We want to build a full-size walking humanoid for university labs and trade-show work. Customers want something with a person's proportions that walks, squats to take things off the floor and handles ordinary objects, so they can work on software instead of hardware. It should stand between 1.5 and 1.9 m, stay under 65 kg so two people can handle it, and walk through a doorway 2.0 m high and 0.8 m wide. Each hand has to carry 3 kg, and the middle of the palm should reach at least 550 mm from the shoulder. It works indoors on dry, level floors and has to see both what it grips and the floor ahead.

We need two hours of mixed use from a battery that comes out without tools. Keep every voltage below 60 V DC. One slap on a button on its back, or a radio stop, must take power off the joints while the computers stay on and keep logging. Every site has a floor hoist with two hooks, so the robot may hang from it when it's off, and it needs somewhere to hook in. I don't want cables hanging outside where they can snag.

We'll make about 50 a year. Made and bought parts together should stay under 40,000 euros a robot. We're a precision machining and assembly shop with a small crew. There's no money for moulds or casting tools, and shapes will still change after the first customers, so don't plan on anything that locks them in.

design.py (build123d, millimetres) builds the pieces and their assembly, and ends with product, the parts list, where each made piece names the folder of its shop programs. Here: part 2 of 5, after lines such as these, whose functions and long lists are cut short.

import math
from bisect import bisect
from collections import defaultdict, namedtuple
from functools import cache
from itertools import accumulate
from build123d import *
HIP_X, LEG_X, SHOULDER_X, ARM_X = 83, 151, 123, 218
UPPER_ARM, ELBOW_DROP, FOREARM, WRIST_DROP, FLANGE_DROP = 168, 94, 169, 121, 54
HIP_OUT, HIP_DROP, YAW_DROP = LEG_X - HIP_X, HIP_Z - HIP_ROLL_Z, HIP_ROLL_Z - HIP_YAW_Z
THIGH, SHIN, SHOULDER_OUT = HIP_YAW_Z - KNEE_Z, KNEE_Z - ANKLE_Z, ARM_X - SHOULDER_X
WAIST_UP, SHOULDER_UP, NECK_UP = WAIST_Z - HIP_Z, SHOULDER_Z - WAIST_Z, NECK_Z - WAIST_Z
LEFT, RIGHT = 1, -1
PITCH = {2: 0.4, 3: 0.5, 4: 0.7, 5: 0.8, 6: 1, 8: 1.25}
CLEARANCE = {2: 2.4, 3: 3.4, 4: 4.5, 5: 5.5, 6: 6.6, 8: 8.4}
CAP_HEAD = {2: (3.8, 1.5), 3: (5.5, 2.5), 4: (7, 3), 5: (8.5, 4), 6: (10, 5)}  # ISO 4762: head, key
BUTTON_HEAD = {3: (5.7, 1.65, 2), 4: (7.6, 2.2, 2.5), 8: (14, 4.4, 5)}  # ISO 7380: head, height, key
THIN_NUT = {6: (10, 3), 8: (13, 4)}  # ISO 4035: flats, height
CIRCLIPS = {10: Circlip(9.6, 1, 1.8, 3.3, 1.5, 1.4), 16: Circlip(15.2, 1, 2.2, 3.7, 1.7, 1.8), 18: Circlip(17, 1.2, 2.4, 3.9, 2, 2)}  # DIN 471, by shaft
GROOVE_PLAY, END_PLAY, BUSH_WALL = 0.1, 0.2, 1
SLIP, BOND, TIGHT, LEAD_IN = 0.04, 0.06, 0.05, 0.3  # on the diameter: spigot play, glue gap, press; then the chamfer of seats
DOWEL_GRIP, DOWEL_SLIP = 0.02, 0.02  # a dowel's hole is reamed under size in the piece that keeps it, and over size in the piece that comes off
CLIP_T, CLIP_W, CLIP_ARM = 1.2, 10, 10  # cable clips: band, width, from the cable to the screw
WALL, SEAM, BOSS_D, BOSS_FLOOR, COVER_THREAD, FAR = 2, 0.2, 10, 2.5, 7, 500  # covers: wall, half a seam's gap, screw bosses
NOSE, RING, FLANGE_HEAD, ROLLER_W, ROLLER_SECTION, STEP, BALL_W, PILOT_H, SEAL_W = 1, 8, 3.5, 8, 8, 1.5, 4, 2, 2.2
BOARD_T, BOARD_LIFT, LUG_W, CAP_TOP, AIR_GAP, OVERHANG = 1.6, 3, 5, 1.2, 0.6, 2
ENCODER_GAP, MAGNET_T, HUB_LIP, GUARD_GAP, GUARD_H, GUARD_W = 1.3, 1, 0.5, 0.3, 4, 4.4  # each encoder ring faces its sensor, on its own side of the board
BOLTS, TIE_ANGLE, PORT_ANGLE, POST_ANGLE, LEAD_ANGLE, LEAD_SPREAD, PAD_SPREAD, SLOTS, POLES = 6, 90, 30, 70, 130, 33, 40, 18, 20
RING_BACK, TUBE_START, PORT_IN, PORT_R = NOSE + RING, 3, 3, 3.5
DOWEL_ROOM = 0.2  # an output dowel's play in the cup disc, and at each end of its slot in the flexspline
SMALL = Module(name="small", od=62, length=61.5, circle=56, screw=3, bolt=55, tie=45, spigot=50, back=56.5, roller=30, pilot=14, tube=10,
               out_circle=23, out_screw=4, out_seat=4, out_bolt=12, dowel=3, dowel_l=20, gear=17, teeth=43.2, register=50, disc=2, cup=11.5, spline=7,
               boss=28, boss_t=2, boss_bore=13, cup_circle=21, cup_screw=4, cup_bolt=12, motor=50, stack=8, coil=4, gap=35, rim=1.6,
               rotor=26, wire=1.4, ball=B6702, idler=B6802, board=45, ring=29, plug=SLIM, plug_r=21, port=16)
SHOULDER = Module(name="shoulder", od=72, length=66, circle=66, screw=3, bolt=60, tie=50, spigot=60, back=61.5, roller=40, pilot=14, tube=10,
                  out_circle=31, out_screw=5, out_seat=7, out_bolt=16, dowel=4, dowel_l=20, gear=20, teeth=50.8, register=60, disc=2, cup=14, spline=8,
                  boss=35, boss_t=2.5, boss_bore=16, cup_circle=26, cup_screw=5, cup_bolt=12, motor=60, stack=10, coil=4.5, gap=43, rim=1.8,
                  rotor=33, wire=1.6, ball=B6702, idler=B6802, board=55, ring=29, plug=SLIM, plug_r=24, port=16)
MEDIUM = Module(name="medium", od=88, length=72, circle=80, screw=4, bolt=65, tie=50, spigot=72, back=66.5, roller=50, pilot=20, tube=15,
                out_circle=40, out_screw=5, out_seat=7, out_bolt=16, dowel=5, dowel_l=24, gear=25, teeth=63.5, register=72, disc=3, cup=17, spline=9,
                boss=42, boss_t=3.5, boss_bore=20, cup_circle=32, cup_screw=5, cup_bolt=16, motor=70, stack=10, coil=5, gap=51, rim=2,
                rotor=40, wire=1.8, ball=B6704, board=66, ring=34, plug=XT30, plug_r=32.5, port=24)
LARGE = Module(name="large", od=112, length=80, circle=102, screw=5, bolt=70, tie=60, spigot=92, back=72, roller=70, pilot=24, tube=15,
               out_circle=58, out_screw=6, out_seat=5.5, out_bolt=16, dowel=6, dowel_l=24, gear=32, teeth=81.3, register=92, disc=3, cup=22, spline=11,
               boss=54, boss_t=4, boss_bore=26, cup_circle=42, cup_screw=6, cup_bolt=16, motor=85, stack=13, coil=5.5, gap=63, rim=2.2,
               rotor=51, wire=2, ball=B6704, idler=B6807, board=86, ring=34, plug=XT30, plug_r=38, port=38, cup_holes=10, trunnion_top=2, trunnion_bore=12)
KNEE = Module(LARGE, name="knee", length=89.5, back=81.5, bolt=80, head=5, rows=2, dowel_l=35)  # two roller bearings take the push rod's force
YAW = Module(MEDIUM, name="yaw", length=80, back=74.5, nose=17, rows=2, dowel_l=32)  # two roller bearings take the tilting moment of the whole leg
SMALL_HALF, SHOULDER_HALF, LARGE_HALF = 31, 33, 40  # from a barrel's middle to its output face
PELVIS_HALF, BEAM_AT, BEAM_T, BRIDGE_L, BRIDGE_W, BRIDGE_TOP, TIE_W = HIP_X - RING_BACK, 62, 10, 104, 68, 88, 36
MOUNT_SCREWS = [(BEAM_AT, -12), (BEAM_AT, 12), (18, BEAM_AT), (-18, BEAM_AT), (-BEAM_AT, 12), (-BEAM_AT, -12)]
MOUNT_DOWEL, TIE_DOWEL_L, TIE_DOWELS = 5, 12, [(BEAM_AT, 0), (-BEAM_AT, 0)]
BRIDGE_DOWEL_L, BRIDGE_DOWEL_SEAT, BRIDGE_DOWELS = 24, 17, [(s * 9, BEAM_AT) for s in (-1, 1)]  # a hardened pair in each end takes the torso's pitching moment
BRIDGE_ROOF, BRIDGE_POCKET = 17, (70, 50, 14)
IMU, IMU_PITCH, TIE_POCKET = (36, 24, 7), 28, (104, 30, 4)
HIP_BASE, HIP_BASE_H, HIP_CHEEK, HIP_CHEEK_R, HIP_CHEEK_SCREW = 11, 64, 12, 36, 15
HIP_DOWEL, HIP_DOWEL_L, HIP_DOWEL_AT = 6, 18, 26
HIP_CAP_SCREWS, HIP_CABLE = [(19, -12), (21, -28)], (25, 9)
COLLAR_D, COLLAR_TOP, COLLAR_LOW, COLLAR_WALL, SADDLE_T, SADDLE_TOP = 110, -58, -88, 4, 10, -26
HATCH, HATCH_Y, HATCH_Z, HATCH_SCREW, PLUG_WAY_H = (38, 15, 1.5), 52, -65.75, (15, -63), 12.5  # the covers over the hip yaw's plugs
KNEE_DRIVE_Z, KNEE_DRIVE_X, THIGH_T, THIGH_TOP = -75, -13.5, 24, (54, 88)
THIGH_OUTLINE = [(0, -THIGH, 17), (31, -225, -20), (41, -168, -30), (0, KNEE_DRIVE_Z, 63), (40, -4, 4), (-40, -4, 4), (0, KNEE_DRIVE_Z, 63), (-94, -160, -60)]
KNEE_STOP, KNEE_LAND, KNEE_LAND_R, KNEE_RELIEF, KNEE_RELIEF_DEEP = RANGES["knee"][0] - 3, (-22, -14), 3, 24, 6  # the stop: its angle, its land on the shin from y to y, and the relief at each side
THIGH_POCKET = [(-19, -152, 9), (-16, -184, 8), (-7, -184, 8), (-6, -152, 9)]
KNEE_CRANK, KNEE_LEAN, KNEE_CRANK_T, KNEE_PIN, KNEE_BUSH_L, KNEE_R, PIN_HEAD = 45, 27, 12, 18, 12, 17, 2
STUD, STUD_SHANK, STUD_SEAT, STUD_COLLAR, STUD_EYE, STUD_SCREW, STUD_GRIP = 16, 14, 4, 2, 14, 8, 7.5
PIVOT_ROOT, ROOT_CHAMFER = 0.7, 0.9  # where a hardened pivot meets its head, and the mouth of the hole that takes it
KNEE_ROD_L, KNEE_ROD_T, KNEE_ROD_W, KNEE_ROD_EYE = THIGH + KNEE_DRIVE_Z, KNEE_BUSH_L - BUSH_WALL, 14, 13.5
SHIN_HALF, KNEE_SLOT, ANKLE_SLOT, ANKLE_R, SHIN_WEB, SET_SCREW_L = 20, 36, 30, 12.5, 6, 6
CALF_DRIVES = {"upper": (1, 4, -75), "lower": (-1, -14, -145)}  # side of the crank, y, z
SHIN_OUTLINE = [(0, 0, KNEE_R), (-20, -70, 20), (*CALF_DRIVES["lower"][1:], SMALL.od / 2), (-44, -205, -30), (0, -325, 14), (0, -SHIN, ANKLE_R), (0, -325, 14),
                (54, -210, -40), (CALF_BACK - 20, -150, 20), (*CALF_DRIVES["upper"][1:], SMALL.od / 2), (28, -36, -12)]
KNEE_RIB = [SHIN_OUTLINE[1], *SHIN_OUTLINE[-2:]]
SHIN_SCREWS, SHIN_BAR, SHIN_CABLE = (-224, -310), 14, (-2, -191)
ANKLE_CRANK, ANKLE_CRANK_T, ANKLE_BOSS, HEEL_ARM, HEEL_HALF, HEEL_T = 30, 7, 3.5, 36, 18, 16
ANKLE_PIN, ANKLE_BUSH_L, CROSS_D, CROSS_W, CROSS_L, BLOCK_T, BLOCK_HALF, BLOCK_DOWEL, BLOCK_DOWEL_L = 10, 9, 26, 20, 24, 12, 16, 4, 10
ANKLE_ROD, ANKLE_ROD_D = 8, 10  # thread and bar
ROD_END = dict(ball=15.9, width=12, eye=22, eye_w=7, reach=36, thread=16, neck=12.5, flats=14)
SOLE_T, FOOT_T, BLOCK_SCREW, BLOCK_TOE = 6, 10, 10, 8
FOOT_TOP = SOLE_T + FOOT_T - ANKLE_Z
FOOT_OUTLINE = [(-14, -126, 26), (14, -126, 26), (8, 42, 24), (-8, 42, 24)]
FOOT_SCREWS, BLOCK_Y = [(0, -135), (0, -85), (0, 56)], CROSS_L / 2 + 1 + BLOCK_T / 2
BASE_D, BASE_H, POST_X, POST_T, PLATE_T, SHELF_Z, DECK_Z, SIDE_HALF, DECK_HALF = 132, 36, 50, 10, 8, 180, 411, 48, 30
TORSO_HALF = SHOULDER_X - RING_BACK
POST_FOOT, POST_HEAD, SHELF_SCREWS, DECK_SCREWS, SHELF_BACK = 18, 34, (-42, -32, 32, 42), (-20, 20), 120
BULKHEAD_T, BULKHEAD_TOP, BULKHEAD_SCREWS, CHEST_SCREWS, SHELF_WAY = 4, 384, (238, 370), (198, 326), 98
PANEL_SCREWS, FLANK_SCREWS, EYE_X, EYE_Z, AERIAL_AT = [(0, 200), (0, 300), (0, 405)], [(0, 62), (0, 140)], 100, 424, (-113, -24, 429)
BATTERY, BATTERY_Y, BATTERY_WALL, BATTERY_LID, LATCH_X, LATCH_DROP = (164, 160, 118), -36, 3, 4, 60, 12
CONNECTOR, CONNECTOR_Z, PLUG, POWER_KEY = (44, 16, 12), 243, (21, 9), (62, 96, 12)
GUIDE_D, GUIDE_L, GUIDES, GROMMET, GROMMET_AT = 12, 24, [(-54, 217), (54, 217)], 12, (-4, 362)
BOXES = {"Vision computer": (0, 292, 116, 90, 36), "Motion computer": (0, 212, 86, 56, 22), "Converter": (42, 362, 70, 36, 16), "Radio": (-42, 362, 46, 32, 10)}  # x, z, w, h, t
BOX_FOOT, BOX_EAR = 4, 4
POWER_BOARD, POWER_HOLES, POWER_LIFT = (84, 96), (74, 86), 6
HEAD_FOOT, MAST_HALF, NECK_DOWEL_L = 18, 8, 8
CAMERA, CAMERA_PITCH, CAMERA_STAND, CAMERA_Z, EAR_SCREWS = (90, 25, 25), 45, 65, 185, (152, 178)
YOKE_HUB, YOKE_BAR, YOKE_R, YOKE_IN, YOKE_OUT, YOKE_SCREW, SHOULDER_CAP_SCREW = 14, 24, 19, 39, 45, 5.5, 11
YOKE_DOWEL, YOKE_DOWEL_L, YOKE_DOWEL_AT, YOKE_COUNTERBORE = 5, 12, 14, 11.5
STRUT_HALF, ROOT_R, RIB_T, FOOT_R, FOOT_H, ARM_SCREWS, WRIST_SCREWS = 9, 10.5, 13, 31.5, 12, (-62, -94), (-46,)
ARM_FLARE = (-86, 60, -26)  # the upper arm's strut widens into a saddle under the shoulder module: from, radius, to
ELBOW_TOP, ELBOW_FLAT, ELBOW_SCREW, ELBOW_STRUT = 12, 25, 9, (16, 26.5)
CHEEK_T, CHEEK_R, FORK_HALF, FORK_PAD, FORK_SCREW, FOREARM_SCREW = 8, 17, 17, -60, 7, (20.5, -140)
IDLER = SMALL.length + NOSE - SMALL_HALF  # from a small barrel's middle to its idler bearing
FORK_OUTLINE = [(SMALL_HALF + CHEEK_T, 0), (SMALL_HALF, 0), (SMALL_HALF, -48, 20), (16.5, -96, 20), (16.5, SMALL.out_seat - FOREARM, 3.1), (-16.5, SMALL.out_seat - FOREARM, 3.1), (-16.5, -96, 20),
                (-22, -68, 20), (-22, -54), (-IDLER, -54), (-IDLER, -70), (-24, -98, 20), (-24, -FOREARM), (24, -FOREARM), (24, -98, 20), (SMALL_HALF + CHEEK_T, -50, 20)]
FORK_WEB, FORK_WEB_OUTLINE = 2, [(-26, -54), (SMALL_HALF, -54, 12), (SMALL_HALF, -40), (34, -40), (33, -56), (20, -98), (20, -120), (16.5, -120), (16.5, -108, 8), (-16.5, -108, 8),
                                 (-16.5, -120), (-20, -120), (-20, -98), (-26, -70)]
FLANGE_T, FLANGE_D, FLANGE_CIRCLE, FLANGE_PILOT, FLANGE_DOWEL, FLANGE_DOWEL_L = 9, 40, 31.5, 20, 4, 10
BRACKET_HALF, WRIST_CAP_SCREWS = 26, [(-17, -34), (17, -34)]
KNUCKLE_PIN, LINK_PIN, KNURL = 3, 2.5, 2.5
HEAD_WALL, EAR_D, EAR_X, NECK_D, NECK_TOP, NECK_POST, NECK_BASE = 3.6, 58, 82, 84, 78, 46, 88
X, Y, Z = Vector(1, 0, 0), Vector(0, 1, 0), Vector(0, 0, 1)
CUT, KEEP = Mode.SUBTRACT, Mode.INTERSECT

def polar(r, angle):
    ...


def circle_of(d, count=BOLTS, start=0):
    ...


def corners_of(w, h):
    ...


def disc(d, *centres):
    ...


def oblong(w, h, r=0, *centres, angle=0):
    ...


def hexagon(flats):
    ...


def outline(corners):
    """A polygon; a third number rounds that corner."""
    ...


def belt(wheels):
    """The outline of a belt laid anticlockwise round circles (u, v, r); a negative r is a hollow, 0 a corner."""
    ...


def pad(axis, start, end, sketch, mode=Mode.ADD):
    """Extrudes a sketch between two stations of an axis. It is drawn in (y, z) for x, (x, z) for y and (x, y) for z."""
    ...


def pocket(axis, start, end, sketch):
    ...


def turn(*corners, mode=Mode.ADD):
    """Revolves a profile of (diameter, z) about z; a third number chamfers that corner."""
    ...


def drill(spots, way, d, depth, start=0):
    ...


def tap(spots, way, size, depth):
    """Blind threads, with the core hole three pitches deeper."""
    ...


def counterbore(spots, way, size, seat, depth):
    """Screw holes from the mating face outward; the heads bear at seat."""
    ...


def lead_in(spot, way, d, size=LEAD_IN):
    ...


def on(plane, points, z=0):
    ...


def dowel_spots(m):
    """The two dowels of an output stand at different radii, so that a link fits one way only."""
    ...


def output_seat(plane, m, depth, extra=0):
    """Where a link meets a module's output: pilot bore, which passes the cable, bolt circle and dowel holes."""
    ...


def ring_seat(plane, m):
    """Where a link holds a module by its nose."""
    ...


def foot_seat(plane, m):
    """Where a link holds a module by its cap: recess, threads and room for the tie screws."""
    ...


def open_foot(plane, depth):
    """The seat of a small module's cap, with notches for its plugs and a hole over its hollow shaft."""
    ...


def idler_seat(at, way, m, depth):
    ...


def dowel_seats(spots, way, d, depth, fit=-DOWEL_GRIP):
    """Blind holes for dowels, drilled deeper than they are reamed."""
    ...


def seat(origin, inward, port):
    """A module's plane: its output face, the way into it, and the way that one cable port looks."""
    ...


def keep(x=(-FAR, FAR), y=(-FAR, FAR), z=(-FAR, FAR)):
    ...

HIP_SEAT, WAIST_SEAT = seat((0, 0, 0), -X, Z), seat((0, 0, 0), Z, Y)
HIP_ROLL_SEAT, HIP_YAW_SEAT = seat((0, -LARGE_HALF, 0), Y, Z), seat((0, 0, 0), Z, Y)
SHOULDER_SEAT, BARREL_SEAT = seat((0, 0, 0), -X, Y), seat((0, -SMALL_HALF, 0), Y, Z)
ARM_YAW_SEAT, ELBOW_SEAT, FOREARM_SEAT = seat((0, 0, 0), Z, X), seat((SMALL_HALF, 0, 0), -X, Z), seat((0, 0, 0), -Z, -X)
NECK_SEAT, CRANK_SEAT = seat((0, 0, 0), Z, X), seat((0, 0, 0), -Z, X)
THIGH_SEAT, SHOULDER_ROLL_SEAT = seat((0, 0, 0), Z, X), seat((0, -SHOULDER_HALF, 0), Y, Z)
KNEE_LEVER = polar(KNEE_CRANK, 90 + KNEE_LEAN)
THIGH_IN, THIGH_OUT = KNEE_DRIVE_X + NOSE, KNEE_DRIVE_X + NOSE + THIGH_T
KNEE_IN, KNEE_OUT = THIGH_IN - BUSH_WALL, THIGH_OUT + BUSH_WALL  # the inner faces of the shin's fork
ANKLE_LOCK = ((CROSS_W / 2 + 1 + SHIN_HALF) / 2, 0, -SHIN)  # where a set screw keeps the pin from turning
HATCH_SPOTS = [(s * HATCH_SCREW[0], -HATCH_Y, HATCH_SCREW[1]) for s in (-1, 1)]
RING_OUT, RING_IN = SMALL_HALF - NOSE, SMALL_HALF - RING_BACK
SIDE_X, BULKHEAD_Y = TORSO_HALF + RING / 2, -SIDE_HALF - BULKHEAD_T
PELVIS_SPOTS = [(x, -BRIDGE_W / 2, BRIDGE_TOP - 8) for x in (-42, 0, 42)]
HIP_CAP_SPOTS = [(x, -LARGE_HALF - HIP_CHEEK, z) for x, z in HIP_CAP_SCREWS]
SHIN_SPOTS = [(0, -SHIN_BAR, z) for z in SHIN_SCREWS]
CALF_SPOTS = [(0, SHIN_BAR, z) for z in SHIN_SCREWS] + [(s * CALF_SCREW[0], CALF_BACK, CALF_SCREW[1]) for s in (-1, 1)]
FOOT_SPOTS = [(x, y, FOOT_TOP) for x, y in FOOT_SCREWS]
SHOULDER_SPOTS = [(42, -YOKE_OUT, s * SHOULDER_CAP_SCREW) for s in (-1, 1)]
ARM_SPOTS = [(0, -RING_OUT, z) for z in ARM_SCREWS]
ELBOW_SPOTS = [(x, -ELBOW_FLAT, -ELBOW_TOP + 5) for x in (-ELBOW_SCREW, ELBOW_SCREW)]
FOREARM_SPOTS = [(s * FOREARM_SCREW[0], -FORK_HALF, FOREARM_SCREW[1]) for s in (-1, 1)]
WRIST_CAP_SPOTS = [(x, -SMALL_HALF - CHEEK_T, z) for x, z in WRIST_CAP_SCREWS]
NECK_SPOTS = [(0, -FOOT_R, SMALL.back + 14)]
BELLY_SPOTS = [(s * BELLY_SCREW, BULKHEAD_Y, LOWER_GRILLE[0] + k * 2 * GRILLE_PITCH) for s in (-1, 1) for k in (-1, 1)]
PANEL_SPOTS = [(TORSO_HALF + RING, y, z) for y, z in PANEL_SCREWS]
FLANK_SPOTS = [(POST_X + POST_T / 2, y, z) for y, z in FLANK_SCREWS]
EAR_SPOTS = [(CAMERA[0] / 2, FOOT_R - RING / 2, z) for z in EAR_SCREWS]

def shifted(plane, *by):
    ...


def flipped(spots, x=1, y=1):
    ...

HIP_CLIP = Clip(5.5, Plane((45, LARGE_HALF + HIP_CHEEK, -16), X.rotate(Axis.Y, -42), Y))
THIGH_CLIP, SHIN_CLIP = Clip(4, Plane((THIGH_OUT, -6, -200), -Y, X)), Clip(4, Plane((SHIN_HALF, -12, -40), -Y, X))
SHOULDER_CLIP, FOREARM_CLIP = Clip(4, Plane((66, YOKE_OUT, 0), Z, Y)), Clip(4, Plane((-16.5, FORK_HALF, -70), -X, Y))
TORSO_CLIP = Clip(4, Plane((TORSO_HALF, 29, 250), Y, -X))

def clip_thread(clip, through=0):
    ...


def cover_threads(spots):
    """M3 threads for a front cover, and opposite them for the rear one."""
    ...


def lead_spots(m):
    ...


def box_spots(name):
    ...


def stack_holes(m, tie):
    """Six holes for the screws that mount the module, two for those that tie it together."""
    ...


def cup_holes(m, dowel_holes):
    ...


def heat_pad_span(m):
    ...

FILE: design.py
def make_heat_pad(m):  # as fitted
    """Lies under the transistors: it leads their heat into the end shield and insulates the motor's solder joints."""
    inner, outer = heat_pad_span(m)
    with BuildPart() as sheet:
        pad("z", 0, BOARD_LIFT, outline([(0, 0), *(polar(m.od, LEAD_ANGLE + s * PAD_SPREAD) for s in (-1, 1))]))
        pad("z", 0, BOARD_LIFT, disc(outer) - disc(inner), KEEP)
        pocket("z", 0, BOARD_LIFT, disc(m.wire, *lead_spots(m)))
    return sheet.part


def make_flexspline(m):
    """The spigot alone centres it: the dowels stand in radial slots, and bear on their flanks."""
    slot = m.dowel + DOWEL_SLIP
    d, floor = m.teeth - 0.2, m.cup_start + 0.4  # the fine teeth are drawn as smooth faces
    with BuildPart() as cup:
        turn((m.boss_bore, m.cup_start, LEAD_IN), (m.boss, m.cup_start), (m.boss, floor), (d, floor, 0.8), (d, m.cup_end), (d - 1.4, m.cup_end), (d - 1.4, floor + 0.7, 0.4),
             (m.boss, floor + 0.7), (m.boss, m.boss_end), (m.boss_bore, m.boss_end))
        cup_holes(m, oblong(slot + 2 * DOWEL_ROOM, slot, slot, *dowel_spots(m), angle=PORT_ANGLE))
    return cup.part


def make_circular_spline(m):
    a, b, spigot = m.spline_start, m.cup_end, m.register - SLIP
    with BuildPart() as ring:
        turn((m.teeth, a), (spigot, a, LEAD_IN), (spigot, a + STEP), (m.od, a + STEP), (m.od, b - STEP), (spigot, b - STEP), (spigot, b, LEAD_IN), (m.teeth, b))
        stack_holes(m, m.screw + 0.3)
    return ring.part


def make_wave_generator(m):
    a, b, rim, hub = m.wave_start, m.cup_end, 0.7 * m.teeth, m.journal + 5
    with BuildPart() as plug:
        turn((m.journal - 1, a), (m.teeth - 1.7, a, 0.5), (m.teeth - 1.7, b), (rim, b), (rim, a + 2.5), (hub, a + 2.5), (hub, b), (m.journal - 1, b))
    return plug.part


def make_stator(m):
    outer, inner, top = m.motor - 2 * m.rim, m.gap + 2.6, m.stack + m.coil
    with BuildPart() as stator:
        turn((m.gap, 0), (inner, 0), (inner, -m.coil, 1), (outer, -m.coil, 1), (outer, 0), (m.motor, 0, LEAD_IN), (m.motor, m.stack), (outer, m.stack), (outer, top, 1), (inner, top, 0.5),
             (inner, m.stack), (m.gap, m.stack))
        with Locations((0, 0, m.stack / 2)), PolarLocations(m.gap / 2, SLOTS):
            Box(2, 1.2, m.stack, mode=CUT)
        pad("z", top, m.board_top + 0.5 - m.stack_start, disc(m.wire, *lead_spots(m)))  # phase leads
    return stator.part


def make_rotor(m):
    outer, length = m.gap - 2 * AIR_GAP, m.stack + 2 * OVERHANG
    with BuildPart() as rotor:
        turn((m.rotor, 0, LEAD_IN), (outer, 0), (outer, length), (m.rotor, length))
        with Locations((0, 0, length / 2)), PolarLocations(outer / 2, POLES):
            Box(4, 0.5, length, mode=CUT)
    return rotor.part


def make_sleeve(bore, outside, length):
    """Bearing rings, encoder rings and spacers."""
    with BuildPart() as sleeve:
        turn((bore, 0, 0.2), (outside, 0, 0.2), (outside, length, 0.2), (bore, length, 0.2))
    return sleeve.part


def make_bearing_inner_ring(b):
    return make_sleeve(b.bore, (2 * b.bore + b.od) / 3 - 0.1, b.width)


def make_bearing_outer_ring(b):
    return make_sleeve((2 * b.bore + b.od) / 3, b.od, b.width)


def make_encoder_ring(m):
    """The field of its fine poles has died away within two millimetres, so that neither sensor reads the other's ring."""
    return make_sleeve(m.journal + SLIP, m.ring, MAGNET_T)


# ======== Standard parts
def make_cap_screw(size, length):
    head, key = CAP_HEAD[size]
    with BuildPart() as screw:
        turn((0, -length), (size, -length), (size, 0), (head, 0), (head, size), (0, size))
        pocket("z", 0.45 * size, size, hexagon(key))
    return screw.part


def make_button_screw(size, length):
    head, height, key = BUTTON_HEAD[size]
    with BuildPart() as screw:
        turn((0, -length), (size, -length), (size, 0), (head, 0), (head, 0.25 * height), (1.3 * key, height), (0, height))
        pocket("z", 0.35 * height, height, hexagon(key))
    return screw.part


def make_tapping_screw(length):
    with BuildPart() as screw:
        turn((0, -length), (0.6, -length), (2.9, 2.3 - length), (2.9, 0), (5.5, 0), (5.5, 2.4, 1), (0, 2.4))
        for angle in (0, 90):
            pocket("z", 1.2, 2.4, oblong(3, 0.7, angle=angle))
    return screw.part


def make_thin_nut(size):
    with BuildPart() as nut:
        pad("z", 0, THIN_NUT[size][1], hexagon(THIN_NUT[size][0]))
        Hole(size / 2)
    return nut.part


def make_pin(d, length):
    with BuildPart() as pin:
        turn((0, 0), (d, 0, d / 10), (d, length, d / 10), (0, length))
    return pin.part


def make_knurled_pin(d, length):
    band = d + 0.08  # the knurl stands 0.25 over size and cuts in; it is drawn as a plain band
    with BuildPart() as pin:
        turn((0, 0), (d, 0, d / 10), (d, length - KNURL), (band, length - KNURL), (band, length, d / 10), (0, length))
    return pin.part


def make_set_screw(size, length):
    with BuildPart() as screw:
        turn((0, -length), (size, -length, 0.5), (size, 0), (0, 0))
        pocket("z", -2.5, 0, hexagon(size / 2))
    return screw.part


def make_circlip(shaft):
    c = CIRCLIPS[shaft]
    lugs = [polar(c.groove / 2 + c.lug / 2, s * 22 - 90) for s in (-1, 1)]
    with BuildPart() as clip:
        pad("z", 0, c.thick, disc(c.groove + 1.6 * c.band, (0, 0.2 * c.band)))
        pad("z", 0, c.thick, disc(c.lug + 0.4, *lugs))
        pocket("z", 0, c.thick, disc(c.groove))
        pocket("z", 0, c.thick, oblong(c.eye, shaft, 0, (0, -shaft / 2)))
        pocket("z", 0, c.thick, disc(c.eye, *lugs))
    return clip.part


def make_bush(bore, length):
    outside, face = bore + 2 * BUSH_WALL, BUSH_WALL - 0.1
    with BuildPart() as bush:
        turn((bore + SLIP, BUSH_WALL - length), (outside, BUSH_WALL - length, LEAD_IN), (outside, 0), (bore + 8, 0), (bore + 8, face), (bore + SLIP, face, 0.7))
    return bush.part


def make_cable_clip(size):
    middle = (0, size / 2 + CLIP_T)
    with BuildPart() as clip:
        pad("z", 0, 2 * CLIP_T, belt([(0, CLIP_W / 2, 0), (0, -CLIP_W / 2, 0), (CLIP_ARM, 0, CLIP_W / 2)]))
        pad("y", -CLIP_W / 2, CLIP_W / 2, disc(size + 2 * CLIP_T, middle))
        pocket("y", -CLIP_W, CLIP_W, disc(size, middle))
        pocket("z", 0, 2 * CLIP_T, disc(4.4, (CLIP_ARM, 0)))
    return clip.part


def make_grommet():
    bore, lip = GROMMET / 2, GROMMET + 2
    with BuildPart() as grommet:
        turn((bore, -2), (lip, -2, 1), (lip, 0), (GROMMET, 0), (GROMMET, BULKHEAD_T), (lip, BULKHEAD_T), (lip, BULKHEAD_T + 2, 1), (bore, BULKHEAD_T + 2))
    return grommet.part


def make_ankle_end_body():
    """The eye lies about y and the tapped shank points down; a waist under the narrow eye lets it tilt further."""
    e = ROD_END
    waist = 1.8 - e["eye"] / 2
    with BuildPart() as body:
        pad("y", -e["eye_w"] / 2, e["eye_w"] / 2, disc(e["eye"]))
        turn((0, -e["reach"]), (e["neck"], -e["reach"]), (e["neck"], -e["eye"] / 2 - 5), (e["eye_w"] - 0.5, waist), (0, waist))
        pad("z", -e["reach"], 6 - e["reach"], hexagon(e["flats"]))
        pocket("z", -e["reach"], e["thread"] - e["reach"], disc(ANKLE_ROD))
        Sphere(e["ball"] / 2 + 0.03, rotation=(90, 0, 0), mode=CUT)
    return body.part


def make_ankle_end_ball():
    e = ROD_END
    half = e["width"] / 2
    with BuildPart() as ball:
        Sphere(e["ball"] / 2, rotation=(90, 0, 0))
        keep(y=(-half, half))
        pad("y", -half, half, disc(ANKLE_ROD + 2))
        pocket("y", -half, half, disc(ANKLE_ROD))
    return ball.part


# ======== Pelvis and hips
def mount_outline(grow=0):
    return belt([(0, 0, LARGE.od / 2 + grow), *((y, z, 8 + grow) for y, z in MOUNT_SCREWS)])


def make_hip_mount():
    with BuildPart() as mount:
        pad("x", -RING_BACK, -NOSE, mount_outline())
        ring_seat(HIP_SEAT, LARGE)
        counterbore([(-RING_BACK, y, z) for y, z in MOUNT_SCREWS], X, 5, 3, RING)
        pocket("x", -RING_BACK, -NOSE, disc(MOUNT_DOWEL + DOWEL_SLIP, *TIE_DOWELS, *BRIDGE_DOWELS))
    return mount.part


def make_pelvis_bridge():
    low, narrow = BEAM_AT - BEAM_T / 2, BRIDGE_W / 2 - 10
    quarter = [(BRIDGE_L / 2 - 2, BRIDGE_W / 2, 4), (BRIDGE_L / 2 + 8, narrow, 10), (PELVIS_HALF, narrow)]
    with BuildPart() as bridge:
        pad("z", low, BRIDGE_TOP, outline([(i * x, i * j * y, *r) for i in (1, -1) for j in (-1, 1) for x, y, *r in quarter[::-j]]))
        pocket("z", low + BEAM_T, BRIDGE_TOP, oblong(2 * PELVIS_HALF - BRIDGE_L, FAR, 0, (-PELVIS_HALF, 0), (PELVIS_HALF, 0)))
        pad("z", BRIDGE_TOP, WAIST_UP, disc(MEDIUM.flange + 4))
        pocket("z", low, WAIST_UP - BRIDGE_ROOF, oblong(*BRIDGE_POCKET))
        output_seat(shifted(WAIST_SEAT, 0, 0, WAIST_UP), MEDIUM, BRIDGE_ROOF)
        for s in (-1, 1):
            tap([(s * PELVIS_HALF, y, z) for y, z in MOUNT_SCREWS if z == BEAM_AT], X * -s, 5, 11)
            dowel_seats([(s * PELVIS_HALF, y, z) for y, z in BRIDGE_DOWELS], X * -s, MOUNT_DOWEL, BRIDGE_DOWEL_SEAT)
        cover_threads(PELVIS_SPOTS)
    return bridge.part


def make_pelvis_tie():
    face = BEAM_AT + BEAM_T / 2
    with BuildPart() as tie:
        pad("y", face - BEAM_T, face, oblong(2 * PELVIS_HALF, TIE_W))
        pocket("y", face - TIE_POCKET[2], face, oblong(*TIE_POCKET[:2], 6))
        pocket("y", face - BEAM_T, face, disc(3, (-IMU_PITCH / 2, 0), (IMU_PITCH / 2, 0)))
        for s in (-1, 1):
            tap([(s * PELVIS_HALF, y, z) for y, z in MOUNT_SCREWS if y == BEAM_AT], X * -s, 5, 11)
            dowel_seats([(s * PELVIS_HALF, BEAM_AT, 0)], X * -s, MOUNT_DOWEL, TIE_DOWEL_L / 2)
    return tie.part


def hip_cheek_outline():
    return belt([(0, HIP_BASE_H / 2, 0), (0, -HIP_BASE_H / 2, 0), (HIP_OUT, -HIP_DROP, HIP_CHEEK_R), (HIP_BASE, HIP_BASE_H / 2, 0)])


def hip_cheek_spots(apart):
    return [(HIP_BASE / 2, LARGE_HALF + NOSE, s * apart) for s in (-1, 1)]


def make_hip_yoke():
    with BuildPart() as yoke:
        pad("y", -LARGE_HALF - HIP_CHEEK, -LARGE_HALF, hip_cheek_outline())
        pad("y", -LARGE_HALF, LARGE_HALF + NOSE, oblong(HIP_BASE, HIP_BASE_H, 0, (HIP_BASE / 2, 0)))
        output_seat(HIP_SEAT, LARGE, HIP_BASE)
        output_seat(shifted(HIP_ROLL_SEAT, HIP_OUT, 0, -HIP_DROP), LARGE, HIP_CHEEK)
        tap(hip_cheek_spots(HIP_CHEEK_SCREW), -Y, 5, 11)
        dowel_seats(hip_cheek_spots(HIP_DOWEL_AT), -Y, HIP_DOWEL, HIP_DOWEL_L / 2)
        tap(HIP_CAP_SPOTS, Y, 3, COVER_THREAD)
    return yoke.part


def make_hip_cheek():
    face = LARGE_HALF + NOSE
    with BuildPart() as cheek:
        pad("y", face, LARGE_HALF + HIP_CHEEK, hip_cheek_outline())
        idler_seat((HIP_OUT, face, -HIP_DROP), Y, LARGE, HIP_CHEEK)
        counterbore(hip_cheek_spots(HIP_CHEEK_SCREW), Y, 5, 3, HIP_CHEEK)
        drill(hip_cheek_spots(HIP_DOWEL_AT), Y, HIP_DOWEL + DOWEL_SLIP, HIP_CHEEK)
        clip_thread(HIP_CLIP, HIP_CHEEK)
        drill(flipped(HIP_CAP_SPOTS, y=-1), -Y, 3, HIP_CHEEK)
        pocket("y", face, face + HIP_CHEEK, disc(18, HIP_CABLE))
    return cheek.part


def make_hip_link():
    foot, back, mouth = YAW.back - YAW_DROP, RING_BACK - LARGE_HALF, YAW.plug_r + YAW.plug.length
    with BuildPart() as link:
        pad("y", NOSE - LARGE_HALF, back + SADDLE_T, belt([(0, 0, LARGE.od / 2), (-COLLAR_D / 2, COLLAR_TOP, 0), (COLLAR_D / 2, COLLAR_TOP, 0)]))
        pocket("y", back, FAR, disc(LARGE.od + 2))
        pocket("y", back, FAR, oblong(FAR, 2 * LARGE.od, 0, (0, SADDLE_TOP + LARGE.od)))
        pocket("y", back, FAR, oblong(38, 2 * ROOT_R, ROOT_R, (0, COLLAR_TOP + ROOT_R)))  # cable way
        pad("z", COLLAR_LOW, COLLAR_TOP, disc(COLLAR_D))
        pocket("z", COLLAR_LOW, foot, disc(COLLAR_D - 2 * COLLAR_WALL))
        ring_seat(HIP_ROLL_SEAT, LARGE)
        foot_seat(shifted(HIP_YAW_SEAT, 0, 0, -YAW_DROP), YAW)
        pocket("z", foot, HATCH_Z + PLUG_WAY_H / 2, oblong(YAW.port, COLLAR_D - 3 * COLLAR_WALL, 5.5))  # plug way
        pocket("z", foot, COLLAR_TOP, oblong(YAW.port, 12, 5.5, (0, COLLAR_D / 2 - 3 * COLLAR_WALL)))  # the cable comes down from the hip roll
        for s in (-1, 1):
            pocket("y", s * mouth, s * FAR, oblong(YAW.port, PLUG_WAY_H, PORT_R, (0, HATCH_Z)))
            pocket("y", s * HATCH_Y, s * FAR, oblong(FAR, HATCH[1] + 1, 0, (0, HATCH_Z)))
        cover_threads(HATCH_SPOTS)
    return link.part


def make_plug_hatch():
    w, h, t = HATCH
    with BuildPart() as hatch:
        pad("y", -HATCH_Y, -HATCH_Y - t, oblong(w, h, 2, (0, HATCH_Z)))
        drill(HATCH_SPOTS, -Y, CLEARANCE[3], t)
    return hatch.part


# ======== Leg
def knee_seat(side=LEFT):
    return seat((side * KNEE_DRIVE_X, 0, KNEE_DRIVE_Z), X * side, Z)


def calf_seat(which, side=LEFT):
    way, y, z = CALF_DRIVES[which]
    return seat((side * way * (SHIN_HALF + NOSE), y, z), X * (-side * way), -Y if which == "upper" else Z)


def at_knee_stop(y, above=0):
    """A point over the floor of the shin's fork, as the thigh has it with the knee at its stop."""
    spot = Vector(0, y, above - KNEE_SLOT).rotate(Axis.X, KNEE_STOP)
    return spot.Y, spot.Z - THIGH


def make_thigh_frame(side):
    """Its nose lands in the shin's fork and stops an overstretched knee before crank and rod reach their dead centre."""
    nose = [(*at_knee_stop(y, KNEE_LAND_R), KNEE_LAND_R) for y in KNEE_LAND]
    with BuildPart() as frame:
        pad("x", THIGH_IN, THIGH_OUT, belt(THIGH_OUTLINE + nose))
        for x in (THIGH_IN, THIGH_OUT - KNEE_RELIEF_DEEP):
            pocket("x", x, x + KNEE_RELIEF_DEEP, disc(KNEE_RELIEF, at_knee_stop(sum(KNEE_LAND) / 2)))
        pocket("x", THIGH_IN + RING, THIGH_OUT, disc(LARGE.od + 2, (0, KNEE_DRIVE_Z)))
        pocket("x", THIGH_IN + RING, THIGH_OUT, oblong(56, 40, 4, (0, -MEDIUM.out_seat - 20)))
        pocket("x", THIGH_IN + 6, THIGH_OUT, belt(THIGH_POCKET))
        pocket("x", THIGH_IN, THIGH_OUT, oblong(28, 11, 3.5, (0, -MEDIUM.out_seat - 5.5)))  # cable window
        pad("z", -MEDIUM.out_seat, 0, oblong(*THIGH_TOP))
        output_seat(THIGH_SEAT, YAW, YAW.out_seat)
        ring_seat(knee_seat(), KNEE)
        clip_thread(THIGH_CLIP)
        pocket("x", THIGH_IN, THIGH_OUT, disc(KNEE_PIN - DOWEL_GRIP, (0, -THIGH)))
        lead_in((THIGH_IN, 0, -THIGH), X, KNEE_PIN - DOWEL_GRIP)
        for way in (-1, 1):
            tap(thigh_spots(way), X * -way, 3, COVER_THREAD)
    return frame.part if side == LEFT else mirror(frame.part, Plane.YZ)


def stud_seat(spot, way):
    """A knee stud's recess in the face of a lever, and the counterbore behind it for the screw that draws its collar tight."""
    drill([spot], way, STUD_SHANK, STUD_SEAT)
    lead_in(spot, way, STUD_SHANK, ROOT_CHAMFER)
    counterbore([spot], way, STUD_SCREW, STUD_GRIP, KNEE_CRANK_T)


def make_knee_crank():
    with BuildPart() as crank:
        pad("z", 0, KNEE_CRANK_T, belt([(0, 0, KNEE.flange / 2 - 1), (KNEE_CRANK, 0, STUD_EYE)]))
        output_seat(CRANK_SEAT, KNEE, KNEE_CRANK_T)
        stud_seat((KNEE_CRANK, 0, KNEE_CRANK_T), -Z)
    return crank.part


def grooved_end(d, grip):
    """The end of a pivot, with its circlip's groove just beyond the length that it holds."""
    c, start = CIRCLIPS[d], grip + END_PLAY
    land = start + c.thick + GROOVE_PLAY
    return [(d, start), (c.groove, start), (c.groove, land), (d, land), (d, land + c.edge, 0.5), (0, land + c.edge)]


def round_root(pivot, d, z):
    fillet(pivot.edges().filter_by(GeomType.CIRCLE).sort_by_distance((d / 2, 0, z))[0], PIVOT_ROOT)


def make_knee_stud():
    """Its wide collar takes the bending; the rod's bush runs between the collar and a circlip."""
    shank, collar, back = STUD_SHANK + TIGHT, 2 * STUD_EYE, END_PLAY - STUD_COLLAR - STUD_SEAT
    with BuildPart() as stud:
        turn((0, back), (shank, back, LEAD_IN), (shank, -STUD_COLLAR), (collar, -STUD_COLLAR), (collar, 0), (STUD, 0), *grooved_end(STUD, KNEE_BUSH_L))
        round_root(stud, STUD, 0)
        round_root(stud, shank, -STUD_COLLAR)
        Hole(STUD_SCREW / 2)
    return stud.part


def headed_pin(d, grip):
    with BuildPart() as pin:
        turn((0, -PIN_HEAD), (d + 6, -PIN_HEAD, 0.5), (d + 6, 0), (d, 0), *grooved_end(d, grip))
        round_root(pin, d, 0)
    return pin.part


def make_knee_pin():
    return headed_pin(KNEE_PIN, KNEE_OUT - KNEE_IN + 2 * KNEE_CRANK_T + END_PLAY)


def make_ankle_pin():
    return headed_pin(ANKLE_PIN, 2 * SHIN_HALF)


def make_shin_frame(side):
    with BuildPart() as frame:
        pad("x", -SHIN_HALF, SHIN_HALF, belt(SHIN_OUTLINE))
        pad("x", KNEE_IN - KNEE_CRANK_T, KNEE_IN, belt([(0, 0, KNEE_R), (*KNEE_LEVER, STUD_EYE), *KNEE_RIB]))
        pad("x", KNEE_OUT, KNEE_OUT + KNEE_CRANK_T, disc(2 * KNEE_R))
        pocket("y", -FAR, FAR, oblong(KNEE_OUT - KNEE_IN, 2 * KNEE_SLOT, 6.5, ((KNEE_IN + KNEE_OUT) / 2, 0)))
        pocket("y", -FAR, FAR, oblong(CROSS_W + 2, 2 * ANKLE_SLOT, 6.5, (0, -SHIN)))
        for which, (way, y, z) in CALF_DRIVES.items():
            pocket("x", -way * FAR, way * (SHIN_HALF - RING), oblong(SMALL.od + 62, SMALL.od + 2, SMALL.od, (y + way * 30, z)))
            pocket("x", way * SHIN_WEB / 2, way * SHIN_HALF, oblong(18, 76, 9, (0, sum(SHIN_SCREWS) / 2)))
            ring_seat(calf_seat(which), SMALL)
        pocket("x", -FAR, FAR, disc(KNEE_PIN + 2 * BUSH_WALL))
        stud_seat((KNEE_IN - KNEE_CRANK_T, *KNEE_LEVER), X)
        pocket("x", -FAR, FAR, disc(ANKLE_PIN, (0, -SHIN)))
        for s in (-1, 1):
            lead_in((s * SHIN_HALF, 0, -SHIN), X * -s, ANKLE_PIN, ROOT_CHAMFER)
        pocket("x", -FAR, FAR, disc(11, SHIN_CABLE))
        drill([ANKLE_LOCK], -Y, 4, ANKLE_R + 1)
        tap(SHIN_SPOTS, Y, 3, COVER_THREAD)
        tap(CALF_SPOTS, -Y, 3, COVER_THREAD)
        clip_thread(SHIN_CLIP)
    return frame.part if side == LEFT else mirror(frame.part, Plane.YZ)


def make_ankle_crank():
    top = ANKLE_CRANK_T + ANKLE_BOSS
    with BuildPart() as crank:
        pad("z", 0, ANKLE_CRANK_T, belt([(0, 0, SMALL.flange / 2), (ANKLE_CRANK, 0, ANKLE_ROD + 0.5)]))
        pad("z", ANKLE_CRANK_T, top, disc(2 * ANKLE_ROD - 2, (ANKLE_CRANK, 0)))
        output_seat(CRANK_SEAT, SMALL, ANKLE_CRANK_T)
        pocket("z", 0, top, disc(ANKLE_ROD, (ANKLE_CRANK, 0)))
    return crank.part


def ankle_rod_ends(which, side=LEFT):
    """The balls of a calf drive's rod, at its crank and at the heel, in the shin's frame."""
    way, y, z = CALF_DRIVES[which]
    half = ROD_END["width"] / 2
    return Vector(side * way * (SHIN_HALF + NOSE + ANKLE_CRANK_T + ANKLE_BOSS + half), y + ANKLE_CRANK, z), Vector(side * way * (HEEL_HALF + half), HEEL_ARM, -SHIN)


def make_knee_rod():
    waist = 2 * KNEE_ROD_W
    side, run = KNEE_ROD_W / 2 + waist, waist - 4
    with BuildPart() as rod:
        pad("z", 0, KNEE_ROD_T, belt([(0, 0, KNEE_ROD_EYE), (run, -side, -waist), (KNEE_ROD_L - run, -side, -waist), (KNEE_ROD_L, 0, KNEE_ROD_EYE),
                                      (KNEE_ROD_L - run, side, -waist), (run, side, -waist)]))
        for x in (0, KNEE_ROD_L):
            drill([(x, 0, 0)], Z, STUD + 2 * BUSH_WALL, KNEE_ROD_T)
            lead_in((x, 0, 0), Z, STUD + 2 * BUSH_WALL)
    return rod.part


def make_ankle_rod(which):
    """Right-hand thread above and left-hand below: turning it sets its length."""
    (top, low), size = ankle_rod_ends(which), ANKLE_ROD
    tip = round((top - low).length / 2 - ROD_END["reach"] + 1.5 * size)
    thread, shoulder, relief = tip - 2.5 * size, tip - 2.5 * size - 4, size - 1.5 * PITCH[size]
    end = [(ANKLE_ROD_D, shoulder, LEAD_IN), (relief, shoulder), (relief, thread), (size, thread), (size, tip, 0.7 * PITCH[size]), (0, tip)]
    with BuildPart() as rod:
        turn(*[(d, -z, *c) for d, z, *c in end[::-1]], *end)
    return rod.part


def make_ankle_cross():
    shoulder, end = CROSS_L / 2, CROSS_L / 2 + ANKLE_BUSH_L + 1
    with BuildPart() as cross:
        turn((0, -end), (ANKLE_PIN, -end, 0.5), (ANKLE_PIN, -shoulder), (CROSS_D, -shoulder, 0.5), (CROSS_D, shoulder, 0.5), (ANKLE_PIN, shoulder), (ANKLE_PIN, end, 0.5), (0, end))
        keep(x=(-CROSS_W / 2, CROSS_W / 2))
        pocket("x", -CROSS_W, CROSS_W, disc(ANKLE_PIN + 2))
    return cross.part


def block_outline(half):
    return belt([(0, 0, CROSS_W / 2 - 0.5), (-half, FOOT_TOP, 0), (half, FOOT_TOP, 0)])


def block_holes(*rows):
    """Two threads in each row, and a dowel between those of the first."""
    tap([(s * BLOCK_SCREW, y, FOOT_TOP) for y in rows for s in (-1, 1)], Z, 5, 13)
    dowel_seats([(0, rows[0], FOOT_TOP)], Z, BLOCK_DOWEL, BLOCK_DOWEL_L / 2 + 1, DOWEL_SLIP)


def make_ankle_block():
    """Carries the cross's front trunnion. It reaches out ahead of its screws, against the rods' thrust at toe-off."""
    with BuildPart() as block:
        pad("y", -BLOCK_T / 2 - BLOCK_TOE, BLOCK_T / 2, block_outline(BLOCK_HALF))
        pocket("y", -FAR, FAR, disc(ANKLE_PIN + 2))
        block_holes(0)
    return block.part

def make_heel_post():
    """Carries the rod ends and the cross's rear trunnion in one piece, so that the rods' forward pull in a squat does not pass through its screws."""
    half, row, bush = BLOCK_HALF - 1, BLOCK_Y - HEEL_ARM, ANKLE_PIN + 2 * BUSH_WALL
    front = row - BLOCK_T / 2
    with BuildPart() as post:
        pad("x", -half, half, belt([(0, 0, HEEL_T / 2), (-HEEL_T / 2, CROSS_W / 2, 0), (-HEEL_T / 2, FOOT_TOP, 0), (HEEL_T / 2, FOOT_TOP, 0)]))
        pad("y", front, -HEEL_T / 2, block_outline(half))
        pad("x", -HEEL_HALF, HEEL_HALF, disc(ANKLE_ROD + 4))  # bosses that let the rod ends tilt
        pocket("x", -HEEL_HALF, HEEL_HALF, disc(ANKLE_ROD))
        drill([(0, front, 0)], Y, bush, ANKLE_BUSH_L + 1)
        drill([(0, front, 0)], Y, bush - 0.2, ANKLE_BUSH_L + 4)  # drilled deeper than it is reamed
        block_holes(row, 0)
    return post.part


def block_spots():
    return [(x, y, FOOT_TOP) for y in (-BLOCK_Y, BLOCK_Y, HEEL_ARM) for x in (-BLOCK_SCREW, BLOCK_SCREW)]


def block_dowels():
    return [(0, y, FOOT_TOP) for y in (-BLOCK_Y, BLOCK_Y)]


def make_foot_plate():
    with BuildPart() as plate:
        pad("z", FOOT_TOP - FOOT_T, FOOT_TOP, belt(FOOT_OUTLINE))
        pocket("z", FOOT_TOP - 6, FOOT_TOP, oblong(22, 84, 8, (-17, -82), (17, -82)))
        counterbore(block_spots(), -Z, 5, 4.5, FOOT_T)
        dowel_seats(block_dowels(), -Z, BLOCK_DOWEL, BLOCK_DOWEL_L / 2)
        drill(FOOT_SPOTS, -Z, 3, FOOT_T)
    return plate.part


def make_sole():
    with BuildPart() as sole:
        pad("z", 0, SOLE_T, belt([(x, y, r + 4) for x, y, r in FOOT_OUTLINE]))
        pocket("z", 0, SOLE_T, disc(10, *[spot[:2] for spot in block_spots()]))  # the screws of the ankle pass
    return sole.part


# ======== Torso frame
def make_waist_base():
    with BuildPart() as base:
        turn((0, NOSE), (BASE_D, NOSE), (BASE_D, BASE_H), (BASE_D - 6, BASE_H), (BASE_D - 6, RING_BACK), (0, RING_BACK))
        ring_seat(WAIST_SEAT, MEDIUM)
        counterbore([(x, y, RING_BACK) for x, y in corners_of(2 * POST_X, 2 * POST_FOOT)], -Z, 5, 3, RING)
    return base.part


def make_torso_post():
    top = SHELF_Z - PLATE_T
    with BuildPart() as post:
        pad("x", POST_X - POST_T / 2, POST_X + POST_T / 2, outline([(-26, RING_BACK), (26, RING_BACK), (26, 50, 30), (44, top - 20, 30), (44, top), (-44, top), (-44, top - 20, 30), (-26, 50, 30)]))
        pocket("x", 0, FAR, belt([(0, 84, 12), (0, 113, 18)]))
        drill(FLANK_SPOTS, -X, 3, POST_T)
        tap([(POST_X, s * POST_FOOT, RING_BACK) for s in (-1, 1)], Z, 5, 11)
        tap([(POST_X, s * POST_HEAD, top) for s in (-1, 1)], -Z, 5, 11)
    return post.part


def make_battery_shelf():
    low, mid = SHELF_Z - PLATE_T, SHELF_Z - PLATE_T / 2
    half = [(TORSO_HALF, -SIDE_HALF), (TORSO_HALF, SIDE_HALF + 10, 10), (BATTERY[0] / 2, SHELF_BACK, 10)]
    with BuildPart() as shelf:
        pad("z", low, SHELF_Z, outline(half + [(-x, *rest) for x, *rest in half[::-1]]))
        pocket("z", low, SHELF_Z, oblong(16, 56, 8, (-SHELF_WAY, 0), (SHELF_WAY, 0)))
        pocket("z", low, SHELF_Z, oblong(56, 28, 6, (0, -SIDE_HALF)))
        pocket("z", low, SHELF_Z, oblong(96, 44, 10, (0, 82)))
        pocket("z", low, SHELF_Z, disc(3, *corners_of(*POWER_HOLES)))
        counterbore([(x, y, low) for x, y in corners_of(2 * POST_X, 2 * POST_HEAD)], Z, 5, 2.8, PLATE_T)
        for s in (-1, 1):
            tap([(s * TORSO_HALF, y, mid) for y in SHELF_SCREWS], X * -s, 4, 10)
        tap([(s * LATCH_X, SHELF_BACK, mid) for s in (-1, 1)], -Y, 4, 10)
    return shelf.part


def shelf_screws():
    return [(TORSO_HALF, y, SHELF_Z - PLATE_T / 2) for y in SHELF_SCREWS]


def deck_screws():
    return [(TORSO_HALF, y, DECK_Z - PLATE_T / 2) for y in DECK_SCREWS]


def make_torso_side():
    low = SHELF_Z - PLATE_T - 1
    with BuildPart() as plate:
        pad("x", TORSO_HALF, TORSO_HALF + RING, outline([(-SIDE_HALF, low), (SIDE_HALF, low), (SIDE_HALF, DECK_Z + 1, 22), (-SIDE_HALF, DECK_Z + 1, 22)]))
        pocket("x", 0, FAR, oblong(60, 76, 14, (0, 250)))
        ring_seat(shifted(SHOULDER_SEAT, SHOULDER_X, 0, SHOULDER_UP), MEDIUM)
        counterbore(shelf_screws() + deck_screws(), X, 4, 3.5, RING)
        drill(PANEL_SPOTS, -X, 3, RING)
        drill([spot for s in (-1, 1) for spot in flipped([TORSO_CLIP.screw()], y=s)], X, 4, RING)  # one for each side that the plate may stand on
        cover_threads([(SIDE_X, -SIDE_HALF, z) for z in BULKHEAD_SCREWS + CHEST_SCREWS])
    return plate.part


def make_shoulder_deck():
    low = DECK_Z - PLATE_T
    with BuildPart() as deck:
        pad("z", low, DECK_Z, oblong(2 * TORSO_HALF, 2 * DECK_HALF))
        pad("z", DECK_Z, EYE_Z, disc(20, (-EYE_X, 0), (EYE_X, 0)))
        pocket("z", low, EYE_Z, disc(8, (-EYE_X, 0), (EYE_X, 0)))
        pocket("z", low, DECK_Z, disc(SMALL.pilot))
        drill(on(NECK_SEAT, circle_of(SMALL.out_circle), low), Z, CLEARANCE[SMALL.out_screw], PLATE_T)
        drill(on(NECK_SEAT, dowel_spots(SMALL), low), Z, SMALL.dowel - DOWEL_GRIP, PLATE_T)
        for s in (-1, 1):
            tap(flipped(deck_screws(), x=s), X * -s, 4, 10)
    return deck.part


def make_bulkhead():
    front, back = BULKHEAD_Y, -SIDE_HALF
    with BuildPart() as plate:
        pad("y", front, back, oblong(2 * (TORSO_HALF + RING + 2), BULKHEAD_TOP - SHELF_Z, 6, (0, (BULKHEAD_TOP + SHELF_Z) / 2)))
        pocket("y", front, back, disc(GROMMET, GROMMET_AT))  # the camera's cable
        pocket("y", front, back, disc(GUIDE_D + 1, *GUIDES))
        pocket("y", front, back, oblong(36, 130, 10, (-85, 265), (85, 265)))
        pocket("y", front, back, disc(CLEARANCE[3], *[(s * SIDE_X, z) for s in (-1, 1) for z in BULKHEAD_SCREWS + CHEST_SCREWS]))
        pocket("y", front, back, disc(3, *[p for name in BOXES for p in box_spots(name)], *socket_spots(), *[(x, z) for x, _, z in BELLY_SPOTS]))
    return plate.part


def socket_spots():
    return [(s * (CONNECTOR[0] / 2 - BOX_EAR), CONNECTOR_Z) for s in (-1, 1)]


def make_neck_post():
    top = NECK_UP - DECK_Z
    with BuildPart() as post:
        turn((10, -PILOT_H), (SMALL.pilot - SLIP, -PILOT_H, LEAD_IN), (SMALL.pilot - SLIP, 0), (NECK_BASE, 0, 0.5), (NECK_BASE, 23, 3), (NECK_POST, 23, 3), (NECK_POST, top, 0.5),
             (SMALL.pilot, top, LEAD_IN), (SMALL.pilot, top - 3), (10, top - 3))
        drill(on(NECK_SEAT, circle_of(SMALL.out_circle)), Z, SMALL.out_screw + 2, top)
        for z, way in ((0, Z), (top, -Z)):
            dowel_seats(on(NECK_SEAT, dowel_spots(SMALL), z), way, SMALL.dowel, 2 * SMALL.dowel, DOWEL_SLIP)
    return post.part


def make_head_bracket():
    top, foot = SMALL.back + HEAD_FOOT, oblong(SMALL.od + 2, 2 * FOOT_R, 23)
    edge = [(MAST_HALF, top), (MAST_HALF, top + 22, 12), (CAMERA[0] / 2, 140, 12), (CAMERA[0] / 2, CAMERA_Z + 7)]
    with BuildPart() as bracket:
        pad("y", FOOT_R - RING, FOOT_R, rooted(MAST_HALF, top, top + 16))
        pad("z", top, FAR, foot, KEEP)
        pad("z", SMALL.back, top, foot)
        pad("y", FOOT_R - RING, FOOT_R, outline(edge + [(-x, *rest) for x, *rest in edge[::-1]]))
        pocket("y", 0, FAR, disc(34, (0, 148)))
        pocket("y", 0, FAR, disc(CLEARANCE[3], (-CAMERA_PITCH / 2, CAMERA_Z), (CAMERA_PITCH / 2, CAMERA_Z)))
        open_foot(NECK_SEAT, HEAD_FOOT)
        cover_threads(NECK_SPOTS)
        for s in (-1, 1):
            tap(flipped(EAR_SPOTS, x=s), X * -s, 3, COVER_THREAD)
    return bracket.part


# ======== Arm
def shoulder_cheek_outline():
    return belt([(YOKE_BAR, YOKE_R, 0), (YOKE_HUB, YOKE_R, 0), (YOKE_HUB, -YOKE_R, 0), (YOKE_BAR, -YOKE_R, 0), (SHOULDER_OUT, 0, SHOULDER.flange / 2 + 1)])


def shoulder_cheek_spots(apart):
    return [((YOKE_HUB + YOKE_BAR) / 2, YOKE_IN, s * apart) for s in (-1, 1)]


def make_shoulder_yoke():
    hub = (0, 0, MEDIUM.flange / 2 - 1)
    with BuildPart() as yoke:
        pad("x", 0, YOKE_HUB, disc(2 * hub[2]))
        pad("x", YOKE_HUB, YOKE_BAR, belt([hub, (-YOKE_IN, YOKE_R, 0), (-YOKE_IN, -YOKE_R, 0), hub, (YOKE_IN, -YOKE_R, 0), (YOKE_IN, YOKE_R, 0)]))
        pad("y", -YOKE_OUT, -YOKE_IN, shoulder_cheek_outline())
        pad("y", -YOKE_IN, -SHOULDER_HALF, disc(SHOULDER.flange, (SHOULDER_OUT, 0)))
        output_seat(SHOULDER_SEAT, MEDIUM, YOKE_BAR)
        drill(on(SHOULDER_SEAT, circle_of(MEDIUM.out_circle)), X, YOKE_COUNTERBORE, YOKE_BAR, MEDIUM.out_seat)  # wide enough for a tool that reaches past the cheek
        output_seat(shifted(SHOULDER_ROLL_SEAT, SHOULDER_OUT, 0, 0), SHOULDER, YOKE_OUT - SHOULDER_HALF)
        tap(shoulder_cheek_spots(YOKE_SCREW), -Y, 4, 9.5)
        dowel_seats(shoulder_cheek_spots(YOKE_DOWEL_AT), -Y, YOKE_DOWEL, YOKE_DOWEL_L / 2)
        drill(SHOULDER_SPOTS, Y, 3, YOKE_OUT - YOKE_IN)
    return yoke.part


def make_shoulder_cheek():
    face, t = SHOULDER.length + NOSE - SHOULDER_HALF, YOKE_OUT - YOKE_IN
    with BuildPart() as cheek:
        pad("y", YOKE_IN, YOKE_OUT, shoulder_cheek_outline())
        pad("y", face, YOKE_IN, disc(SHOULDER.flange, (SHOULDER_OUT, 0)))
        idler_seat((SHOULDER_OUT, face, 0), Y, SHOULDER, YOKE_OUT)
        counterbore(shoulder_cheek_spots(YOKE_SCREW), Y, 4, 4, t)
        drill(shoulder_cheek_spots(YOKE_DOWEL_AT), Y, YOKE_DOWEL + DOWEL_SLIP, t)
        drill(flipped(SHOULDER_SPOTS, y=-1), -Y, 3, t)
        pocket("y", YOKE_IN, YOKE_OUT, oblong(22, 9, 4.5, (46, 0)))  # cable way
        clip_thread(SHOULDER_CLIP, t)
    return cheek.part


def rooted(half, base, top, way=1):
    """A strut that stands on a face, with the rounds that the mill leaves at its root."""
    side = [(half + 2 * ROOT_R, base - way), (half + 2 * ROOT_R, base), (half, base, ROOT_R), (half, top)]
    return outline(side + [(-u, *rest) for u, *rest in side[::-1]])


def strutted_foot(drop, screws):
    """The foot that holds a small module lengthwise, and the two struts on it that reach up to the cover's screws. Gives their top."""
    top, rib = SMALL.back + FOOT_H - drop, screws[0] + 6
    pad("y", -RING_OUT, RING_OUT, rooted(STRUT_HALF, top, rib))
    pad("z", top, rib, disc(2 * FOOT_R), KEEP)
    pocket("x", -FAR, FAR, oblong(2 * (RING_OUT - RIB_T), 200, 6.5, (0, top + 100)))
    pad("z", top - FOOT_H, top, disc(2 * FOOT_R))
    open_foot(shifted(ARM_YAW_SEAT, 0, 0, -drop), FOOT_H)
    return rib


def make_upper_arm_link():
    (start, r, end), back = ARM_FLARE, RING_BACK - SHOULDER_HALF
    flare = [(0, 0, SHOULDER.od / 2), (-STRUT_HALF - r, start, -r), (-STRUT_HALF, start - 1, 0), (STRUT_HALF, start - 1, 0), (STRUT_HALF + r, start, -r)]
    with BuildPart() as link:
        strutted_foot(UPPER_ARM, ARM_SCREWS)
        pad("y", -RING_OUT, RIB_T - RING_OUT, belt(flare))
        pocket("y", back, 0, disc(SHOULDER.od + 1))
        pocket("y", back, 0, oblong(FAR, -2 * end))
        pad("y", NOSE - SHOULDER_HALF, back, disc(SHOULDER.od))
        ring_seat(SHOULDER_ROLL_SEAT, SHOULDER)
        cover_threads(ARM_SPOTS)
    return link.part


def make_wrist_link():
    with BuildPart() as link:
        rib = strutted_foot(WRIST_DROP, WRIST_SCREWS)
        pad("y", -RING_OUT, -RING_IN, belt([(0, 0, SMALL.od / 2), (-STRUT_HALF - 12, -38, -12), (-STRUT_HALF, rib, 0), (STRUT_HALF, rib, 0), (STRUT_HALF + 12, -38, -12)]))
        ring_seat(BARREL_SEAT, SMALL)
        cover_threads([(0, -RING_OUT, z) for z in WRIST_SCREWS])
    return link.part


def make_elbow_link():
    low, half = SMALL.od / 2 + 1 - ELBOW_DROP, 16
    plate = outline([(ELBOW_STRUT[1], -ELBOW_FLAT, 8), (ELBOW_STRUT[1], ELBOW_FLAT, 8), (-24, ELBOW_FLAT, 11), (-24, -ELBOW_FLAT, 11)])
    with BuildPart() as link:
        pad("x", *ELBOW_STRUT, rooted(half, -ELBOW_TOP, low, -1))
        pad("z", low, -ELBOW_TOP, plate, KEEP)
        pad("z", -ELBOW_TOP, 0, plate)
        pad("x", *ELBOW_STRUT, belt([(0, -ELBOW_DROP, SMALL.od / 2), (half + 12, low + 5, -12), (half, low + 10, 0), (-half, low + 10, 0), (-half - 12, low + 5, -12)]))
        pocket("x", 0, RING_IN, disc(SMALL.od + 1, (0, -ELBOW_DROP)))
        pocket("x", 0, RING_IN, oblong(FAR, 50, 0, (0, -ELBOW_DROP)))
        pad("x", RING_IN, RING_OUT, disc(SMALL.od, (0, -ELBOW_DROP)))
        output_seat(ARM_YAW_SEAT, SMALL, ELBOW_TOP, ELBOW_TOP - SMALL.out_seat)
        ring_seat(shifted(ELBOW_SEAT, 0, 0, -ELBOW_DROP), SMALL)
        cover_threads(ELBOW_SPOTS)
    return link.part


def fork_screws():
    return [(-IDLER, s * FORK_SCREW, FORK_PAD) for s in (-1, 1)]


def make_forearm_yoke():
    with BuildPart() as yoke:
        pad("y", -FORK_HALF, FORK_HALF, outline(FORK_OUTLINE))
        pad("y", FORK_HALF - FORK_WEB, FORK_HALF, outline(FORK_WEB_OUTLINE))
        pad("x", SMALL_HALF, SMALL_HALF + CHEEK_T, disc(2 * CHEEK_R))
        output_seat(ELBOW_SEAT, SMALL, CHEEK_T)
        output_seat(shifted(FOREARM_SEAT, 0, 0, -FOREARM), SMALL, SMALL.out_seat)
        drill(fork_screws(), X, 4, 12)
        cover_threads(FOREARM_SPOTS)
        clip_thread(FOREARM_CLIP)
    return yoke.part


def make_elbow_cheek():
    with BuildPart() as cheek:
        pad("x", -IDLER, -SMALL_HALF - CHEEK_T, belt([(0, 0, CHEEK_R), (-FORK_SCREW, FORK_PAD, 5.5), (FORK_SCREW, FORK_PAD, 5.5)]))
        idler_seat((-IDLER, 0, 0), -X, SMALL, CHEEK_T)
        counterbore(fork_screws(), -X, 4, 3.5, CHEEK_T)
    return cheek.part


def wrist_cheek_outline():
    return belt([(0, 0, SMALL.od / 2), (-BRACKET_HALF, FLANGE_T - FLANGE_DROP, 0), (-BRACKET_HALF, -FLANGE_DROP, 0), (BRACKET_HALF, -FLANGE_DROP, 0), (BRACKET_HALF, FLANGE_T - FLANGE_DROP, 0)])


def flange_spots(z):
    return [(x, y, z) for x, y in circle_of(FLANGE_CIRCLE, 4)]


def flange_dowels(z):
    return [(*polar(FLANGE_CIRCLE / 2, angle), z) for angle in (-45, -135)]


def make_hand_bracket():
    with BuildPart() as bracket:
        pad("y", -SMALL_HALF - CHEEK_T, -SMALL_HALF, wrist_cheek_outline())
        pad("z", -FLANGE_DROP, FLANGE_T - FLANGE_DROP, belt([(-BRACKET_HALF, -SMALL_HALF, 0), (BRACKET_HALF, -SMALL_HALF, 0), (0, 4, BRACKET_HALF)]))
        output_seat(BARREL_SEAT, SMALL, CHEEK_T)
        counterbore(flange_spots(-FLANGE_DROP), Z, 5, 4, FLANGE_T)
        drill([(0, 0, -FLANGE_DROP)], Z, FLANGE_PILOT, FLANGE_T)
        drill(flange_dowels(-FLANGE_DROP), Z, FLANGE_DOWEL + DOWEL_SLIP, FLANGE_T)
        drill(WRIST_CAP_SPOTS, Y, 3, CHEEK_T)
    return bracket.part
